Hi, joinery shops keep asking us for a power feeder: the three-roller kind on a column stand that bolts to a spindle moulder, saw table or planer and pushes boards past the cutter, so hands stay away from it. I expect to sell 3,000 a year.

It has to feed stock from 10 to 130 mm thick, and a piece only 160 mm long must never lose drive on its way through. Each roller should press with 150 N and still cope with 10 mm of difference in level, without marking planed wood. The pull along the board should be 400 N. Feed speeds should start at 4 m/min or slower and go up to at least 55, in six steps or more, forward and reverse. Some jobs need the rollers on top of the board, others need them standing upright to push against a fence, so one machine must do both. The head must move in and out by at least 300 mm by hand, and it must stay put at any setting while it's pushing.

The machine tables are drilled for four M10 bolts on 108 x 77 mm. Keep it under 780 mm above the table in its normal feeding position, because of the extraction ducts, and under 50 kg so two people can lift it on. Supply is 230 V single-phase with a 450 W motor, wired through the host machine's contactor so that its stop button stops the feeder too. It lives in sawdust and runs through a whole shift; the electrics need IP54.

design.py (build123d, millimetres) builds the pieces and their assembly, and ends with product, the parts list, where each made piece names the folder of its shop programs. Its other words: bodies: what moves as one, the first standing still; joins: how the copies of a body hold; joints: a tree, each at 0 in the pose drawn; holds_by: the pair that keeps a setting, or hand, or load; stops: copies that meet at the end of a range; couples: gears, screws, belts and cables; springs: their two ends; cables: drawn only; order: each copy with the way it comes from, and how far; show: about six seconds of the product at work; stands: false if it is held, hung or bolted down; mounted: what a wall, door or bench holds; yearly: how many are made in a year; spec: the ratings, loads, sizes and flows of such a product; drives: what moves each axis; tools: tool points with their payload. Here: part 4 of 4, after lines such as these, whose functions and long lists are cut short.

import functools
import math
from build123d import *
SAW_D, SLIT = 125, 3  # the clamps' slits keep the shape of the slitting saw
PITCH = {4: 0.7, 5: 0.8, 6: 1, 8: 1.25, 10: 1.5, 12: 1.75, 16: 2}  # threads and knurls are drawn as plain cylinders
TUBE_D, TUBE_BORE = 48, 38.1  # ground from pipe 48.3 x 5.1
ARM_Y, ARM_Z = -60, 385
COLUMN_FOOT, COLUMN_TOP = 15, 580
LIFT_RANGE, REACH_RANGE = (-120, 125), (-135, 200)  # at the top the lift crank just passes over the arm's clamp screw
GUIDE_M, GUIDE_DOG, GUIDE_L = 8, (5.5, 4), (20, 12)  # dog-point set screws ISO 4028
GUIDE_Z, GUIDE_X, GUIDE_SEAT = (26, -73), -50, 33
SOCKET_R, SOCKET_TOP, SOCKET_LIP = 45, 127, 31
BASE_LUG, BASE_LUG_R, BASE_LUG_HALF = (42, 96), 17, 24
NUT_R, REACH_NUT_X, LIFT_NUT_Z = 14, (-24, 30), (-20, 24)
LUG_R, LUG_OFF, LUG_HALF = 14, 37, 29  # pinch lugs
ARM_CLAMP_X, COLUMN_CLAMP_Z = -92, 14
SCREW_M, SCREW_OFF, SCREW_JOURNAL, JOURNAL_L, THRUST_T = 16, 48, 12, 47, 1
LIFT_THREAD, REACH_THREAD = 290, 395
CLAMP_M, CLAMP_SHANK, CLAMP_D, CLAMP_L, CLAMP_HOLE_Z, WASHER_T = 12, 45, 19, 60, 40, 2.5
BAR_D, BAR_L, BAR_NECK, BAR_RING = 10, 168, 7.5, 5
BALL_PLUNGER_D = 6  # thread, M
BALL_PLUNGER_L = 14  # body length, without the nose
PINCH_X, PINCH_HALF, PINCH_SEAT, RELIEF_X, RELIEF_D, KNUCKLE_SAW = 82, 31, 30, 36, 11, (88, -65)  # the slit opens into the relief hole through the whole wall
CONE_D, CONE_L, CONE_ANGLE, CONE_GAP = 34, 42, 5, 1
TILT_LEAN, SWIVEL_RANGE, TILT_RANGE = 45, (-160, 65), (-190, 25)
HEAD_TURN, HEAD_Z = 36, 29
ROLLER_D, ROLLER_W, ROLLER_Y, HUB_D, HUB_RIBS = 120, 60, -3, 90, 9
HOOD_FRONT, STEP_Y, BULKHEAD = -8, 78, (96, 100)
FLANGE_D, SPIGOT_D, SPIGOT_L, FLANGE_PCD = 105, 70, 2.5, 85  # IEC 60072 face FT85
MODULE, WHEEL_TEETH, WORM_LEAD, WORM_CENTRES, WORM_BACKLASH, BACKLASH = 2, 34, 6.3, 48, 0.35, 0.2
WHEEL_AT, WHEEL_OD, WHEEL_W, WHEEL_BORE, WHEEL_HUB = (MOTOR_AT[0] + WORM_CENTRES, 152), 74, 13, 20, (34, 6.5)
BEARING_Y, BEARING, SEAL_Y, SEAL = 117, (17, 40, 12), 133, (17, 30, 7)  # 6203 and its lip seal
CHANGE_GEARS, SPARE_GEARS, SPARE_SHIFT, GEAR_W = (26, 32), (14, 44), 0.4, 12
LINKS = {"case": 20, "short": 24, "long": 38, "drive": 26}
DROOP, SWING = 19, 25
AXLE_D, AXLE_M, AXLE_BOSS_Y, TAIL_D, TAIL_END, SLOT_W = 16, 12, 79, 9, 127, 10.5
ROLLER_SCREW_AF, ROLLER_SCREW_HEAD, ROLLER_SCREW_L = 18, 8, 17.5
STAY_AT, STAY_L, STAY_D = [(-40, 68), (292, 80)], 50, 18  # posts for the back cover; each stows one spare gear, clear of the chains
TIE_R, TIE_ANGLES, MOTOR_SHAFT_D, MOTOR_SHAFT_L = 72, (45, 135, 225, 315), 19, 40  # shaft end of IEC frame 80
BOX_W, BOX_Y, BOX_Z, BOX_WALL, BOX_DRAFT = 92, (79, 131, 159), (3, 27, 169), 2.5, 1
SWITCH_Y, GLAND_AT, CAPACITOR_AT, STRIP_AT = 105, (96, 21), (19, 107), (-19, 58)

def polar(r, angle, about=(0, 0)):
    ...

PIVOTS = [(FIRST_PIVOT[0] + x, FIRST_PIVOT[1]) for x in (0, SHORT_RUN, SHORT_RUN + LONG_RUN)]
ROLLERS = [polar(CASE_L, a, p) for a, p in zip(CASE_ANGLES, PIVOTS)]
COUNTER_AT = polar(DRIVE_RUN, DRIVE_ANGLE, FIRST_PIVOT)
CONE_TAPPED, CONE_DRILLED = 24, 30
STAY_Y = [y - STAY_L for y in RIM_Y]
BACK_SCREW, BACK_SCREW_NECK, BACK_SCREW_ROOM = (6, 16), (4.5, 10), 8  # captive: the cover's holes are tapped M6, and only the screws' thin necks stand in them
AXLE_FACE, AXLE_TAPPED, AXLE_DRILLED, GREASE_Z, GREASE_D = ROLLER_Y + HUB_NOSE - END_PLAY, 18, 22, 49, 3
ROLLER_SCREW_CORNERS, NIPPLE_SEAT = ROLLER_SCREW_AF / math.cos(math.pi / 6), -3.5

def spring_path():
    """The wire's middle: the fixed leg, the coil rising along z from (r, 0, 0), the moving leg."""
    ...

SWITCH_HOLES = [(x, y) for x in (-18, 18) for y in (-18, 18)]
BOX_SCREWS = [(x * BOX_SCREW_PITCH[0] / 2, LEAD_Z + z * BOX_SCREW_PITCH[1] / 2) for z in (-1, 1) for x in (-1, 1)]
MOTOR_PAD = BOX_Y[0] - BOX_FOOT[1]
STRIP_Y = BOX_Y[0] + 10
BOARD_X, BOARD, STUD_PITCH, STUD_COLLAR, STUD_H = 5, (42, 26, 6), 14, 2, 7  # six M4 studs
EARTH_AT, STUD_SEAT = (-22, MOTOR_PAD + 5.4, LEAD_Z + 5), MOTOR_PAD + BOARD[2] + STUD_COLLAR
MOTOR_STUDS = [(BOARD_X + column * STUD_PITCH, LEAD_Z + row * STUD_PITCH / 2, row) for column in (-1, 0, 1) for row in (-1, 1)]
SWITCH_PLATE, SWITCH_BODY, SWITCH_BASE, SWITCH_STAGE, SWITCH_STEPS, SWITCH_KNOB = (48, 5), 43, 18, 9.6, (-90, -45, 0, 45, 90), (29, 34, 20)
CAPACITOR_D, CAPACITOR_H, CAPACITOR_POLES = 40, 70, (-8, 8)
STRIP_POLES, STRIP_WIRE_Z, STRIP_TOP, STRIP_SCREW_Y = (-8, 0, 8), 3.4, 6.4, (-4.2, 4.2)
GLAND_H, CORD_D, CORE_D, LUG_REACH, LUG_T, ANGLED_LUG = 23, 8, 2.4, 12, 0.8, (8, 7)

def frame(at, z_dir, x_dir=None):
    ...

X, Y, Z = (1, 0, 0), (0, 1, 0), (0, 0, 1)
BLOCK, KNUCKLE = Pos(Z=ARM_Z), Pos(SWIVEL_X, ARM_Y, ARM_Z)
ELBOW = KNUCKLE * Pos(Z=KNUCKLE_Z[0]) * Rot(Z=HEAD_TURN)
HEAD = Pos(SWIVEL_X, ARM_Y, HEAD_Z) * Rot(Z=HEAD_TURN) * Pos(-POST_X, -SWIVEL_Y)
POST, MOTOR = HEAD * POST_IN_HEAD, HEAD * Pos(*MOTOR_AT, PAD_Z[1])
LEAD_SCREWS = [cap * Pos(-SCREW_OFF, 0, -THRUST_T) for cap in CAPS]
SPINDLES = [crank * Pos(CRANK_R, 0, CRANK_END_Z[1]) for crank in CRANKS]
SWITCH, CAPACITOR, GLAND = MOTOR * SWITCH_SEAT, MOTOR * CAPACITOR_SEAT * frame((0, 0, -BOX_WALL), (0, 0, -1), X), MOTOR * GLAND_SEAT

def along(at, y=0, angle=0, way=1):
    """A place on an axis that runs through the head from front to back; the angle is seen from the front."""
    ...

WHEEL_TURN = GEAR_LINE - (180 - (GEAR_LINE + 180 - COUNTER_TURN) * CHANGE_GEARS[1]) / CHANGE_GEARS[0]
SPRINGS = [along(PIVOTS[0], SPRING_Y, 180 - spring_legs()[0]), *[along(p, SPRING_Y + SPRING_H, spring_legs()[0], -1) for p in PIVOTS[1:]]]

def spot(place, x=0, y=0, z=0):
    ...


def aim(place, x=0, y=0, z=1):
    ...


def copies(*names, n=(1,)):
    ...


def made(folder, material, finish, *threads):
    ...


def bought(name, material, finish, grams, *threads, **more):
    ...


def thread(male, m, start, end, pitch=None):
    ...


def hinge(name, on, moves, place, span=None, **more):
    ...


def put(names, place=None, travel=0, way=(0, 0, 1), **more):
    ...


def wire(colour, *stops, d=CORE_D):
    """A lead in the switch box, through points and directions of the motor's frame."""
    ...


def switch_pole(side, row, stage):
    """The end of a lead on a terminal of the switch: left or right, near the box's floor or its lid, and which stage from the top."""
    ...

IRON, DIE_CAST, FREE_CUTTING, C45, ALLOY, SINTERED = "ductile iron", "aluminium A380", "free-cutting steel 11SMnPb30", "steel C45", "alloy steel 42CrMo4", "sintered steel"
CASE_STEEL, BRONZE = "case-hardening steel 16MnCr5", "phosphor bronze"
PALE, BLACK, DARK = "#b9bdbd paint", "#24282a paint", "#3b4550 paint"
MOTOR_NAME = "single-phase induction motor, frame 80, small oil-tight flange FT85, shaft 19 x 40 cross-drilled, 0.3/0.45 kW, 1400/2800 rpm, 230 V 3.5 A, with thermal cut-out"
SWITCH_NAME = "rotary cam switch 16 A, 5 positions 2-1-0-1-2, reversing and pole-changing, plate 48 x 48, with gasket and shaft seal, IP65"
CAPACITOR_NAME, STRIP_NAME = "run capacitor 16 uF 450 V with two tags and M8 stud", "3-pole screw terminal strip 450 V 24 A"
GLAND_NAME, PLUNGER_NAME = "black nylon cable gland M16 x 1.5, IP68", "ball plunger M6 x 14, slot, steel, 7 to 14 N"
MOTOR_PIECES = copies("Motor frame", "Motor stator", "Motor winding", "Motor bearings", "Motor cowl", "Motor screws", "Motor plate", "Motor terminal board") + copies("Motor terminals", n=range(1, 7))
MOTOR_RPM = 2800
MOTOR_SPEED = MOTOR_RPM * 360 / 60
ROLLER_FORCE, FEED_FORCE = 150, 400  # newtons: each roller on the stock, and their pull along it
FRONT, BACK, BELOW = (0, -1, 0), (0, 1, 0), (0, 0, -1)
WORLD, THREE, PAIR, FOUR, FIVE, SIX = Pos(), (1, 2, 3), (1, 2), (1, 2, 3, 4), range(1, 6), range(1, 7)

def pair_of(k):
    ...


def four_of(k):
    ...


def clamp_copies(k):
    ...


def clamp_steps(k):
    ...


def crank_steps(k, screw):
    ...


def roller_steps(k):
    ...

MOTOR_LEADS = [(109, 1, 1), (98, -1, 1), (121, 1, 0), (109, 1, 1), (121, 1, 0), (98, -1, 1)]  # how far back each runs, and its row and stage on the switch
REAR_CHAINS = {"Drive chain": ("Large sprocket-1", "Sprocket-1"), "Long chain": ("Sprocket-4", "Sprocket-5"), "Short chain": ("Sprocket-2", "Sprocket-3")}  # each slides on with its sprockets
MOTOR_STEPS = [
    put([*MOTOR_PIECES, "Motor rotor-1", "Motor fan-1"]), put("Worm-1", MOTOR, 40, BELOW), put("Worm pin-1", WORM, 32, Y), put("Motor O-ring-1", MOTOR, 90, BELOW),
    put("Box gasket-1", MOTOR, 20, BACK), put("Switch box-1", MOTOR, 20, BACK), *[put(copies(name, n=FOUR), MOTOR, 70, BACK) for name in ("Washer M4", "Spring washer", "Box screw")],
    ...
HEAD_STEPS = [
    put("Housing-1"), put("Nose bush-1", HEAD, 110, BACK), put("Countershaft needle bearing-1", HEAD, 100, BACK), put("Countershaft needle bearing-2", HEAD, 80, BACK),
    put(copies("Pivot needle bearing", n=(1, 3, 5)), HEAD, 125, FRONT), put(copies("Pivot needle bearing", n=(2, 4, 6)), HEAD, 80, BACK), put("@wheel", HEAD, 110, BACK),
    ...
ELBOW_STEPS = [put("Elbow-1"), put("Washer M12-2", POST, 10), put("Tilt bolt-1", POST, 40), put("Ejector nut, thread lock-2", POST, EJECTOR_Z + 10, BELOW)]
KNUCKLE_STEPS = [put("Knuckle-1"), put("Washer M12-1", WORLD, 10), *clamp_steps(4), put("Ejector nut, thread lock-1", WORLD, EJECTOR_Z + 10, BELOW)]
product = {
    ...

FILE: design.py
    "pieces": {
        "Base": made("base", IRON, PALE, thread(False, CLAMP_M, (BASE_LUG[0], -BASE_LUG_HALF, BASE_LUG[1]), (BASE_LUG[0], -SLIT / 2, BASE_LUG[1]))),
        "Column": made("column", "structural steel S355", "polished steel"),
        "Arm": made("arm", "structural steel S355", "polished steel"),
        "Cross block": made("cross_block", IRON, PALE, thread(False, SCREW_M, *[(-SCREW_OFF, 0, z) for z in LIFT_NUT_Z]), thread(False, SCREW_M, *[(x, ARM_Y, -SCREW_OFF) for x in REACH_NUT_X]),
                            thread(False, CLAMP_M, *[(ARM_CLAMP_X, ARM_Y + LUG_OFF, z) for z in (-LUG_HALF, -SLIT / 2)]), thread(False, CLAMP_M, *[(x, LUG_OFF, COLUMN_CLAMP_Z) for x in (-LUG_HALF, -SLIT / 2)]),
                            *[thread(False, GUIDE_M, (TUBE_D / 2, 0, z), (GUIDE_SEAT, 0, z)) for z in GUIDE_Z]),
        "Guide key": made("guide_key", BRONZE, "bronze"),
        "End cap": made("end_cap", IRON, BLACK),
        "Lift screw": made("lift_screw", FREE_CUTTING, "blackened steel", thread(True, SCREW_M, (0, 0, -LIFT_THREAD), (0, 0, 0))),
        "Reach screw": made("reach_screw", FREE_CUTTING, "blackened steel", thread(True, SCREW_M, (0, 0, -REACH_THREAD), (0, 0, 0))),
        "Crank hub": made("crank_hub", FREE_CUTTING, "zinc steel"),
        "Crank": made("crank", "PA6-GF30", "#1c1d1f plastic"),
        "Grip": made("grip", "bakelite", "#1c1d1f plastic"),
        "Clamp screw": made("clamp_screw", ALLOY, "zinc steel", thread(True, CLAMP_M, (0, 0, -CLAMP_SHANK), (0, 0, -4)), thread(False, BALL_PLUNGER_D, (0, 0, CLAMP_L), (0, 0, CLAMP_HOLE_Z + BAR_D / 2))),
        "Clamp bar": made("clamp_bar", ALLOY, "zinc steel"),
        "Knuckle": made("knuckle", IRON, PALE),
        "Elbow": made("elbow", IRON, BLACK, thread(False, CLAMP_M, (0, 0, CONE_L), (0, 0, CONE_L - CONE_TAPPED))),
        "Tilt post": made("tilt_post", C45, "blackened steel"),
        "Housing": made("housing", DIE_CAST, DARK, *[thread(False, 6, (x, y, z), (x, y - 12, z)) for (x, z), y in zip(STAY_AT, STAY_Y)]),
        "Gearbox cover": made("gearbox_cover", DIE_CAST, "aluminium"),
        "Back cover": made("back_cover", "steel DC01", DARK),
        "Cover post": made("cover_post", FREE_CUTTING, "blackened steel", thread(True, 6, (0, 0, -10), (0, 0, -2))),
        "Worm": made("worm", C45, "steel"),
        "Worm wheel": made("worm_wheel", BRONZE, "bronze"),
        "Wheel shaft": made("wheel_shaft", C45, "steel"),
        "Countershaft": made("countershaft", CASE_STEEL, "steel"),
        "Driving gear": made("driving_gear", SINTERED, "grey steel"),
        "Driven gear": made("driven_gear", SINTERED, "grey steel"),
        "Spare pinion": made("spare_pinion", SINTERED, "grey steel"),
        "Spare gear": made("spare_gear", SINTERED, "grey steel"),
        "Pivot shaft": made("pivot_shaft", C45, "steel"),
        "Pivot tube": made("pivot_tube", CASE_STEEL, "steel"),
        "Spacer": made("spacer", FREE_CUTTING, "steel"),
        "Gear spacer": made("gear_spacer", FREE_CUTTING, "steel"),
        "Spring retainer": made("spring_retainer", "galvanised steel DX51D", "zinc steel"),
        "Sprocket": made("sprocket", SINTERED, "grey steel"),
        "Case sprocket": made("sprocket", SINTERED, "grey steel"),
        "Large sprocket": made("large_sprocket", SINTERED, "grey steel"),
        "Swing case": made("swing_case", DIE_CAST, "aluminium"),
        "Case cover": made("case_cover", "galvanised steel DX51D", "zinc steel"),
        "Roller axle": made("roller_axle", C45, "steel", thread(False, AXLE_M, (0, 0, AXLE_FACE), (0, 0, AXLE_FACE + AXLE_TAPPED))),
        "Roller screw": made("roller_screw", C45, "zinc steel", thread(True, AXLE_M, (0, 0, WASHER_T), (0, 0, ROLLER_SCREW_L)), thread(False, 6, (0, 0, NIPPLE_SEAT), (0, 0, NIPPLE_SEAT + 8))),
        "Roller carrier": made("roller_carrier", C45, "steel"),
        "Roller hub": made("roller_hub", DIE_CAST, "aluminium"),
        "Tyre": made("tyre", "rubber NR", "#c08445 rubber"),
        "Torsion spring": made("torsion_spring", "spring steel", "blackened steel"),
        "Switch box": made("switch_box", "ABS V0", "#2b2d33 plastic"),
        "Box lid": made("box_lid", "ABS V0", "#1c1d1f plastic"),
        "Box gasket": made("box_gasket", "foam", "black foam"),
        "Lid seal": bought("EPDM sponge cord 2 mm, 490 long, ends glued", "foam", "black foam", 0.8),
        "Motor frame": bought(MOTOR_NAME, "aluminium", "aluminium", 1950, *[thread(False, 6, (*p, 0), (*p, 12)) for p in (polar(FLANGE_PCD / 2, a) for a in TIE_ANGLES)],
                              *[thread(False, 4, (x, y, z), (x, MOTOR_PAD - 10, z)) for x, y, z in (EARTH_AT, *[(x, MOTOR_PAD, z) for x, z in BOX_SCREWS])]),
        "Motor stator": bought(MOTOR_NAME, "electrical steel", "grey steel", 3170),
        "Motor winding": bought(MOTOR_NAME, "copper", "copper", 1100),
        "Motor bearings": bought(MOTOR_NAME, "steel", "steel", 150),
        "Motor rotor": bought(MOTOR_NAME, "steel", "steel", 2580),
        "Motor fan": bought(MOTOR_NAME, "PP", "light grey plastic", 68),
        "Motor cowl": bought(MOTOR_NAME, "mild steel", "#101214 paint", 295),
        "Motor screws": bought(MOTOR_NAME, "steel", "zinc steel", 124),
        "Motor plate": bought(MOTOR_NAME, "aluminium", "#3a3c3c paint", 6),
        "Motor terminal board": bought(MOTOR_NAME, "bakelite", "black plastic", 9),
        "Motor terminals": bought(MOTOR_NAME, "brass", "brass", 1.5, thread(True, 4, (0, 0, 0), (0, 0, STUD_H))),
        "Motor lug": bought("crimp ring terminal M4, 1.5 mm2, angled 90 degrees", "copper, tinned", "tin", 0.9),
        "Switch gasket": bought(SWITCH_NAME, "rubber NBR", "black rubber", 2.6),
        "Switch plate": bought(SWITCH_NAME, "ABS", "#d8c878 plastic", 9),
        "Switch body": bought(SWITCH_NAME, "PA6", "black plastic", 78, *[thread(False, 4, (*p, -BOX_WALL), (*p, -14)) for p in SWITCH_HOLES]),
        "Switch knob": bought(SWITCH_NAME, "PA6", "black plastic", 8),
        "Switch terminals": bought(SWITCH_NAME, "zinc steel", "zinc steel", 8),
        "Capacitor": bought(CAPACITOR_NAME, "PP filled with film and resin", "white plastic", 101, thread(True, 8, (0, 0, -10), (0, 0, 0))),
        "Capacitor tags": bought(CAPACITOR_NAME, "tinned brass", "tinned", 1),
        "Terminal strip": bought(STRIP_NAME, "PA6", "white plastic", 2.6),
        "Strip terminals": bought(STRIP_NAME, "brass", "brass", 4),
        "Cable gland": bought(GLAND_NAME, "PA6", "black plastic", 6.4, thread(True, 16, (0, 0, 0), (0, 0, -8), 1.5)),
        "Gland nut": bought("gland locknut M16 x 1.5, nylon", "PA6", "black plastic", 1.3, thread(False, 16, (0, 0, 0), (0, 0, 5), 1.5)),
        "Earth lug": bought("crimp ring terminal M4, 1.5 mm2", "copper, tinned", "tin", 0.7),
        **{f"{name.title()} chain": bought(f"roller chain 06B-1, simplex, {links} pitches, {'with connecting link' if name == 'case' else 'riveted endless'}", "steel", "grey steel", round(3.9 * links)) for name, links in LINKS.items()},
        "Shaft bush": bought("wrapped composite bush 15 x 17 x 15", "steel with bronze and PTFE lining", "tin-plated steel", 5.65),
        "Roller bush": bought("wrapped composite bush 16 x 18 x 20", "steel with bronze and PTFE lining", "tin-plated steel", 8),
        "Nose bush": bought("wrapped composite bush 12 x 14 x 10", "steel with bronze and PTFE lining", "tin-plated steel", 3),
        "Pivot needle bearing": bought("drawn cup needle bearing HK2512, 25 x 32 x 12, greased", "hardened steel", "bright steel", 20),
        "Countershaft needle bearing": bought("drawn cup needle bearing HK1518-RS, 15 x 21 x 18, sealed at one end, greased", "hardened steel", "bright steel", 16),
        "Thrust washer": bought("thrust washer AS1528, 15 x 28 x 1", "hardened steel", "bright steel", 3.4),
        "Bearing inner ring": {"bought": "BEARING 6203"},
        "Bearing outer ring": {"bought": "BEARING 6203"},
        "Shaft seal": bought("rotary shaft seal 17 x 30 x 7, type A, nbr", "rubber NBR", "black rubber", 7.4),
        "Motor O-ring": {"bought": "ORING 70x2", "material": "rubber NBR"},
        "Gearbox O-ring": {"bought": "ORING 78x2", "material": "rubber NBR"},
        "Oil plug": bought("screw plug DIN908 M10x1, steel, hexagon socket 5", "mild steel S235", "zinc steel", 7.3, thread(True, 10, (0, 0, -1.5), (0, 0, -8), 1)),
        "Plug ring": bought("flat sealing ring DIN 7603 10 x 14 x 1, copper, for M10", "copper, annealed", "copper", 0.64),
        "Grease nipple": bought("straight grease nipple with cone head, M6", "zinc steel", "zinc steel", 3.1, thread(True, 6, (0, 0, -5.5), (0, 0, 0))),
        "Shaft circlip": bought("shaft circlip DIN 471 15 x 1, groove 14.3 x 1.1", "spring steel", "blackened steel", 0.72, flexible=True),
        "Wheel shaft circlip": bought("shaft circlip DIN 471 17 x 1, groove 16.2 x 1.1", "spring steel", "blackened steel", 0.83, flexible=True),
        "Tube circlip": bought("shaft circlip DIN 471 25 x 1.2, groove 23.9 x 1.3", "spring steel", "blackened steel", 1.84, flexible=True),
        "Bearing circlip": bought("bore circlip DIN 472 40 x 1.75, groove 42.5 x 1.85", "spring steel", "blackened steel", 5, flexible=True),
        "Bar ring": bought("round wire snap ring DIN 7993 A10, on a shaft 10, wire 0.8", "spring steel", "steel", 0.12, flexible=True),
        "Bar plunger": bought(PLUNGER_NAME, "mild steel", "zinc steel", 2.36, thread(True, BALL_PLUNGER_D, (0, 0, -BALL_PLUNGER_L), (0, 0, 0))),
        "Plunger ball": bought(PLUNGER_NAME, "hardened steel", "hardened steel", 0.175),
        "Wheel key": bought("parallel key DIN6885 A 6 x 6 x 18, steel C45", C45, "bright steel", 4.7),
        "Thrust shim": bought("shim ring 12 x 18 x 1, steel, DIN 988", "steel", "steel", 1.1),
        **{name: bought(f"dog-point set screw ISO 4028 M8 x {length}, 45H", "alloy steel 45H", finish, round(0.3 * length - 1, 1), thread(True, GUIDE_M, (0, 0, 0), (0, 0, GUIDE_DOG[1] - length)))
           for name, length, finish in zip(("Column guide screw", "Arm guide screw, thread lock"), GUIDE_L, ("zinc steel", "blackened steel"))},
        "Cap pin": bought("slotted spring pin ISO 8752 5 x 20, heavy duty", "spring steel", "blackened steel", 1.8),
        "Crank pin": bought("slotted spring pin ISO 8752 4 x 24, heavy duty", "spring steel", "blackened steel", 1.4),
        "Axle pin": bought("slotted spring pin ISO 8752 4 x 20, heavy duty", "spring steel", "blackened steel", 1.2),
        "Worm pin": bought("slotted spring pin ISO 8752 5 x 28, heavy duty", "spring steel", "blackened steel", 2.6),
        "Grip spindle": bought("shoulder screw 10 x 50, M8, ISO 7379, 12.9", "alloy steel 12.9", "blackened steel", 45.1, thread(True, 8, (0, 0, -2.8), (0, 0, -13))),
        "Back cover screw": bought("captive hexagon socket screw M6 x 16, thin neck 4.5 x 10", "steel", "zinc steel", 5.5, thread(True, BACK_SCREW[0], (0, 0, -BACK_SCREW_NECK[1]), (0, 0, -BACK_SCREW[1]))),
        **dict.fromkeys(("Spring washer", "Earth spring washer", "Terminal spring washer"), bought("spring lock washer M4, DIN 127 B, 4.1 x 7.6 x 0.9", "spring steel", "zinc steel", 0.19)),
        "Pinch bolt": {"bought": "ISO4017 M12x50", "finish": "blackened steel"},
        "Motor bolt, thread lock": {"bought": "ISO4762 M6x16", "finish": "zinc steel"},
        "Tilt bolt": {"bought": "ISO4017 M12x35", "finish": "blackened steel"},
        **{name: {"bought": size} for name, size in {
            "Spindle nut, thread lock": "ISO4032 M8", "Capacitor nut": "ISO4032 M8", "Gear nut": "ISO7040 M10", "Guide nut": "ISO4035 M8", "Washer M4": "ISO7089 M4", "Washer M8": "ISO7089 M8", "Washer M12": "ISO7089 M12",
            "Ejector nut, thread lock": "ISO4035 M12", "Terminal nut": "ISO4032 M4", "Gear washer": "ISO7089 M10",
            "Roller washer": "ISO7089 M12", "Post screw, thread lock": "ISO4762 M10x20", "Gearbox screw, thread lock": "ISO4762 M5x16",
            "Case screw, thread lock": "ISO7380 M4x8", "Switch screw": "ISO7380 M4x12", "Box screw": "ISO7045 M4x12", "Earth screw": "ISO7045 M4x12", "Lid screw": "TAPPING 3.5x16", "Strip screw": "TAPPING 2.2x13"}.items()},
    },
    "bodies": {
        "base": ["Base-1", *clamp_copies(1)],
        "column": copies("Column", "End cap", "Cap pin", "Thrust shim"),
        "lift crank": copies("Lift screw", "Crank hub", "Crank", "Crank pin", "Grip spindle", "Washer M8", "Spindle nut, thread lock"),
        "lift grip": ["Grip-1"],
        "cross block": [*copies("Cross block", "Arm guide screw, thread lock", "Guide key"), *copies("Column guide screw", "Guide nut", n=PAIR), *clamp_copies(2), *clamp_copies(3)],
        "arm": ["Arm-1", "End cap-2", "Cap pin-2", "Thrust shim-2"],
        "reach crank": ["Reach screw-1", *copies("Crank hub", "Crank", "Crank pin", "Grip spindle", "Washer M8", "Spindle nut, thread lock", n=[2])],
        "reach grip": ["Grip-2"],
        "knuckle": ["Knuckle-1", "Pinch bolt-1", "Washer M12-3"],
        "elbow": ["Elbow-1", "Washer M12-1", "Ejector nut, thread lock-1", *clamp_copies(4)],
        "head": [*copies("Housing", "Tilt post", "Tilt bolt", "Motor O-ring", "Nose bush", "Gearbox cover", "Gearbox O-ring", "Bearing outer ring", "Bearing circlip", "Shaft seal", "Plug ring", "Oil plug", "Drive chain",
                         "Short chain", "Long chain", "Spare pinion", "Spare gear", "Back cover", "Switch box", "Box lid", "Switch plate", "Switch body", "Switch terminals", "Capacitor", "Capacitor tags", "Capacitor nut",
                         "Terminal strip", "Strip terminals", "Cable gland", "Gland nut", "Earth lug", "Earth spring washer", "Earth screw", "Box gasket", "Lid seal", "Switch gasket", "Thrust washer"),
                 *MOTOR_PIECES, "Washer M12-2", "Ejector nut, thread lock-2", *copies("Countershaft needle bearing", "Post screw, thread lock", "Cover post", "Back cover screw", "Strip screw", n=PAIR),
                 *copies("Lid screw", n=FIVE), *copies("Pivot needle bearing", "Motor lug", "Terminal spring washer", "Terminal nut", n=SIX),
                 *copies("Torsion spring", n=THREE), *copies("Motor bolt, thread lock", "Gearbox screw, thread lock", "Washer M4", "Spring washer", "Box screw", "Switch screw", n=FOUR)],
        "switch knob": ["Switch knob-1"],
        "rotor": copies("Motor rotor", "Motor fan", "Worm", "Worm pin"),
        "wheel shaft": copies("Wheel shaft", "Worm wheel", "Wheel key", "Bearing inner ring", "Wheel shaft circlip", "Driving gear", "Gear washer", "Gear nut"),
        "countershaft": [*copies("Countershaft", "Driven gear", "Sprocket", "Gear spacer"), "Gear washer-2", "Gear nut-2"],
        **{f"pivot shaft {k}": [*copies("Pivot shaft", "Case sprocket", n=[k]), *copies("Shaft circlip", n=pair_of(k)), *behind]
           for k, behind in zip(THREE, (["Large sprocket-1", "Sprocket-2"], ["Sprocket-3", "Sprocket-4"], ["Sprocket-5", "Spacer-1"]))},
        **{f"swing case {k}": [*copies("Swing case", "Pivot tube", "Spring retainer", "Tube circlip", "Case cover", "Case chain", "Roller axle", "Axle pin", "Roller washer", "Roller screw", "Grease nipple", n=[k]), *copies("Shaft bush", n=pair_of(k)), *copies("Case screw, thread lock", n=four_of(k))] for k in THREE},
        **{f"roller {k}": [*copies("Roller carrier", "Roller hub", "Tyre", n=[k]), *copies("Roller bush", n=pair_of(k))] for k in THREE},
    },
    "joins": [
        *[[f"Crank-{k}", f"Crank hub-{k}", "overmould"] for k in PAIR], *[[f"Tyre-{k}", f"Roller hub-{k}", "overmould"] for k in THREE],
        *[[f"Cap pin-{k}", held, "press"] for k, tube in zip(PAIR, ("Column-1", "Arm-1")) for held in (f"End cap-{k}", tube)],
        *[[f"Crank pin-{k}", held, "press"] for k, screw in zip(PAIR, ("Lift screw-1", "Reach screw-1")) for held in (f"Crank hub-{k}", screw)],
        ["Worm pin-1", "Worm-1", "press"], ["Worm pin-1", "Motor rotor-1", "press"], ["Nose bush-1", "Housing-1", "press"], ["Shaft seal-1", "Gearbox cover-1", "press"],
        ["Worm wheel-1", "Wheel shaft-1", "press"], ["Bearing inner ring-1", "Wheel shaft-1", "press"], ["Bearing outer ring-1", "Gearbox cover-1", "press"],
        *[[cup, "Housing-1", "press"] for cup in copies("Countershaft needle bearing", n=PAIR) + copies("Pivot needle bearing", n=SIX)],
        *[[f"{inner}-{k}", f"{outer}-{k}", "press"] for inner, outer in (("Pivot tube", "Swing case"), ("Roller axle", "Swing case"), ("Axle pin", "Swing case"), ("Axle pin", "Roller axle")) for k in THREE],
        *[[f"{bush}-{n}", f"{seat}-{k}", "press"] for bush, seat in (("Shaft bush", "Pivot tube"), ("Roller bush", "Roller carrier")) for k in THREE for n in pair_of(k)],
    ],
    "joints": [
        hinge("swing", "base", "column", Pos(Z=COLUMN_FOOT), holds_by=["Base-1", "Column-1"]),
        {"name": "lift", "type": "slide", "on": "column", "moves": "cross block", "at": spot(BLOCK), "axis": list(Z), "range": list(LIFT_RANGE), "holds_by": ["Cross block-1", "Column-1"]},
        {"name": "reach", "type": "slide", "on": "cross block", "moves": "arm", "at": spot(BLOCK, 0, ARM_Y), "axis": list(X), "range": list(REACH_RANGE), "holds_by": ["Cross block-1", "Arm-1"]},
        hinge("lift crank", "column", "lift crank", LEAD_SCREWS[0], [-360 * v / PITCH[SCREW_M] for v in LIFT_RANGE[::-1]]),
        hinge("reach crank", "arm", "reach crank", LEAD_SCREWS[1], [360 * v / PITCH[SCREW_M] for v in REACH_RANGE]),
        hinge("lift grip", "lift crank", "lift grip", SPINDLES[0]),
        hinge("reach grip", "reach crank", "reach grip", SPINDLES[1]),
        hinge("roll", "arm", "knuckle", KNUCKLE * frame((PINCH_X, 0, 0), X), after={"lift": LIFT_RANGE[1]}, holds_by=["Knuckle-1", "Arm-1"]),
        hinge("swivel", "knuckle", "elbow", ELBOW, SWIVEL_RANGE, holds_by=["Knuckle-1", "Elbow-1"]),
        hinge("tilt", "elbow", "head", POST, TILT_RANGE, after={"lift": LIFT_RANGE[1]}, holds_by=["Elbow-1", "Tilt post-1"]),
        hinge("switch", "head", "switch knob", SWITCH, SWITCH_STEPS[::4], holds_by=["Switch knob-1", "Switch body-1"]),
        hinge("motor", "head", "rotor", MOTOR),
        hinge("wheel shaft", "head", "wheel shaft", along(WHEEL_AT, BEARING_Y)),
        hinge("countershaft", "head", "countershaft", along(COUNTER_AT, BULKHEAD[1])),
        *[hinge(f"suspension {k}", "head", f"swing case {k}", along(p, BULKHEAD[1], way=way), (0, SWING)) for k, p, way in zip(THREE, PIVOTS, (1, -1, -1))],
        *[hinge(f"pivot shaft {k}", "head", f"pivot shaft {k}", along(p, BULKHEAD[1])) for k, p in zip(THREE, PIVOTS)],
        *[hinge(f"roller {k}", f"swing case {k}", f"roller {k}", along(p, ROLLER_Y + ROLLER_W / 2)) for k, p in zip(THREE, ROLLERS)],
    ],
    "stops": [
        {"joint": "lift", "at": LIFT_RANGE[0], "between": ["Column guide screw-2", "Column-1"]}, {"joint": "lift", "at": LIFT_RANGE[1], "between": ["Column guide screw-1", "Column-1"]},
        *[{"joint": "reach", "at": at, "between": ["Guide key-1", "Arm-1"]} for at in REACH_RANGE],
        *[{"joint": f"suspension {k}", "at": at, "between": [f"Roller axle-{k}", "Housing-1"]} for k in THREE for at in (0, SWING)],
    ],
    "couples": [
        {"follows": "lift", "drive": "lift crank", "ratio": -PITCH[SCREW_M] / 360, "between": ["Cross block-1", "Lift screw-1"]},
        {"follows": "reach", "drive": "reach crank", "ratio": PITCH[SCREW_M] / 360, "between": ["Cross block-1", "Reach screw-1"]},
        {"follows": "wheel shaft", "drive": "motor", "ratio": -1 / WHEEL_TEETH, "between": ["Worm wheel-1", "Worm-1"]},
        {"follows": "countershaft", "drive": "wheel shaft", "ratio": -CHANGE_GEARS[0] / CHANGE_GEARS[1], "between": ["Driven gear-1", "Driving gear-1"]},
        {"follows": "pivot shaft 1", "drive": "countershaft", "between": ["Large sprocket-1", "Sprocket-1"], "belt": "Drive chain-1"},
        {"follows": "pivot shaft 2", "drive": "pivot shaft 1", "between": ["Sprocket-3", "Sprocket-2"], "belt": "Short chain-1"},
        {"follows": "pivot shaft 3", "drive": "pivot shaft 2", "between": ["Sprocket-5", "Sprocket-4"], "belt": "Long chain-1"},
        *[{"follows": f"roller {k}", "drive": f"pivot shaft {k}", "between": [f"Roller carrier-{k}", f"Case sprocket-{k}"], "belt": f"Case chain-{k}"} for k in THREE],
    ],
    "springs": [{"copy": f"Torsion spring-{k}", "from": ["head", spot(place, *spring_path()[0])], "to": [f"swing case {k}", spot(place, *spring_path()[2])]} for k, place in zip(THREE, SPRINGS)],
    "drives": [{"joint": "motor", "by": ["Motor stator-1", "Motor rotor-1"], "rated": 1.53, "peak": 3, "speed": MOTOR_SPEED, "brake": False}],
    "tools": [{"on": "Housing-1", "at": spot(HEAD, ROLLERS[1][0], ROLLER_Y + ROLLER_W / 2), "payload_kg": 0}],
    # Supply: 230 V single-phase, 3.5 A, fused and switched in the host machine, so that its stop button stops the feeder too.
    # The cord (3 x 1 mm2) is wired on site, through the gland to the terminal strip. Live and neutral go on to the cam switch,
    # which gives off, two speeds and both directions; six leads run from it to the motor, two to the run capacitor. Earth goes to the motor's frame.
    "cables": [
        # Of the cord, only the end that lies in the gland and the box is drawn
        wire("black", ((-BOX_W / 2 - GLAND_H, *GLAND_AT), X), ((-BOX_W / 2 + 10, *GLAND_AT), X), d=CORD_D - 0.2),
        *[wire(colour, ((-BOX_W / 2 + 10, GLAND_AT[0], GLAND_AT[1] - x / 4), X), ((STRIP_AT[0] + x, STRIP_Y + STRIP_WIRE_Z, STRIP_AT[1] - 12), Z), ((STRIP_AT[0] + x, STRIP_Y + STRIP_WIRE_Z, STRIP_AT[1] - 3), Z))
          for colour, x in zip(("brown", "blue", "green"), STRIP_POLES)],
        *[wire(colour, ((STRIP_AT[0] + x, STRIP_Y + STRIP_WIRE_Z, STRIP_AT[1] + 3), Z), ((STRIP_AT[0] + x, STRIP_Y + STRIP_WIRE_Z, STRIP_AT[1] + 12), Z), ((-31, y, 112), Z), switch_pole(-1, row, 2))
          for colour, x, y, row in zip(("brown", "blue"), STRIP_POLES, (94, 115), (-1, 1))],
        wire("green", ((STRIP_AT[0] + STRIP_POLES[2], STRIP_Y + STRIP_WIRE_Z, STRIP_AT[1] + 3), Z), ((STRIP_AT[0] + STRIP_POLES[2], STRIP_Y + STRIP_WIRE_Z, STRIP_AT[1] + 10), Z),
             ((EARTH_AT[0], EARTH_AT[1] + 2, EARTH_AT[2] - LUG_REACH - 3), Z), ((EARTH_AT[0], EARTH_AT[1] + 2, EARTH_AT[2] - 8), Z)),
        *[wire(colour, ((x, STUD_SEAT + ANGLED_LUG[1] - 3, z + row * ANGLED_LUG[0]), Y), ((x + side * 10, max(y, 101), z + row * 2), (side, 0, -row / 2)), ((side * 35, y, 122), Z), switch_pole(side, pole, stage))
          for colour, (x, z, row), side, (y, pole, stage) in zip(("black", "white", "orange", "red", "yellow", "violet"), MOTOR_STUDS, (-1, -1, -1, 1, 1, 1), MOTOR_LEADS)],
        *[wire("grey", ((CAPACITOR_AT[0] + x, CAPACITOR_AT[1], BOX_Z[0] + BOX_WALL + CAPACITOR_H + 9), Z), ((30, y, 113), Z), switch_pole(1, row, 2)) for x, y, row in zip(CAPACITOR_POLES, (94, 115), (-1, 1))],
    ],
    "order": [
        put("Base-1"), put("Column-1", WORLD, SOCKET_TOP), *clamp_steps(1),
        put("Cross block-1", WORLD, 300), put(copies("Column guide screw", n=PAIR), WORLD, 20, X), put(copies("Guide nut", n=PAIR), WORLD, 10, X), *clamp_steps(2), *crank_steps(1, "Lift screw-1"),
        {"group": "arm", "steps": [put("Arm-1"), put("Guide key-1", WORLD, 10, BELOW)]},
        put("@arm", WORLD, 500, X), put("Arm guide screw, thread lock-1", WORLD, 20, BELOW), *clamp_steps(3), *crank_steps(2, "Reach screw-1"),
        {"group": "lid", "steps": [put("Box lid-1"), put("Lid seal-1", MOTOR, 6, FRONT)]},
        {"group": "motor", "steps": MOTOR_STEPS}, {"group": "elbow", "steps": ELBOW_STEPS}, {"group": "knuckle", "steps": KNUCKLE_STEPS},
        {"group": "wheel", "steps": [put("Wheel shaft-1"), put("Wheel key-1", along(WHEEL_AT, 0, WHEEL_TURN), 10, X), put("Worm wheel-1", HEAD, 30, FRONT)]},
        {"group": "gearbox cover", "steps": [put("Gearbox cover-1"), put(copies("Bearing outer ring", "Bearing inner ring"), HEAD, 20, FRONT), put("Bearing circlip-1", HEAD, 8, FRONT), put("Gearbox O-ring-1", HEAD, 14, FRONT)]},
        *[step for k in THREE for step in roller_steps(k)],
        *[{"group": name, "steps": [put(list(wheels)), put(f"{name}-1", in_place="wound")]} for name, wheels in REAR_CHAINS.items()],
        {"group": "head", "steps": HEAD_STEPS},
        put("@head", WORLD, 70, (-1, 0, 0)), put("Washer M12-3", WORLD, 10), put("Pinch bolt-1", WORLD, 55),
    ],
    "show": [
        {"move": {"lift crank": -22000, "swing": -25, "reach crank": 14400}, "seconds": 1.2},
        {"move": {"tilt": -70, "roll": 15}, "seconds": 0.9},
        {"move": {"tilt": 0, "roll": 0, "swing": 15, "swivel": -HEAD_TURN - 15, "reach crank": -16200}, "seconds": 1.2},
        {"move": {"lift crank": 1800}, "seconds": 0.8},
        {"move": {"switch": SWITCH_STEPS[-1]}, "seconds": 0.2},
        *[{"move": {"motor": 0.45 * MOTOR_SPEED * k, **lifted}, "seconds": 0.45, "steady": True} for k, lifted in enumerate(
            ({"suspension 1": 15}, {"suspension 2": 15}, {"suspension 3": 15}, {"suspension 1": 0}, {"suspension 2": 0}, {"suspension 3": 0}), 1)],
    ],
    "stands": False,
    "mounted": ["Base-1"],
    "spec": {
        "grams": 45000, "volts": 230, "watts": 450, "rpm": MOTOR_RPM, "ip": 54,
        "loads": [*[{"on": f"Tyre-{k}", "newtons": ROLLER_FORCE, "way": list(Z), "at": spot(along(p, ROLLER_Y + ROLLER_W / 2), 0, ROLLER_D / 2)} for k, p in zip(THREE, ROLLERS)],
                  {"on": "Housing-1", "newtons": FEED_FORCE, "way": aim(HEAD, -1, 0, 0), "at": spot(along(PIVOTS[1], BULKHEAD[0]))}],
        "work": [{"drive": "lift crank", "by": "hand", "out": "lift", "travel": LIFT_RANGE[1] - LIFT_RANGE[0], "newtons": 3 * ROLLER_FORCE},
                 {"drive": "reach crank", "by": "hand", "out": "reach", "travel": REACH_RANGE[1] - REACH_RANGE[0], "newtons": 3 * ROLLER_FORCE}],
    },
}
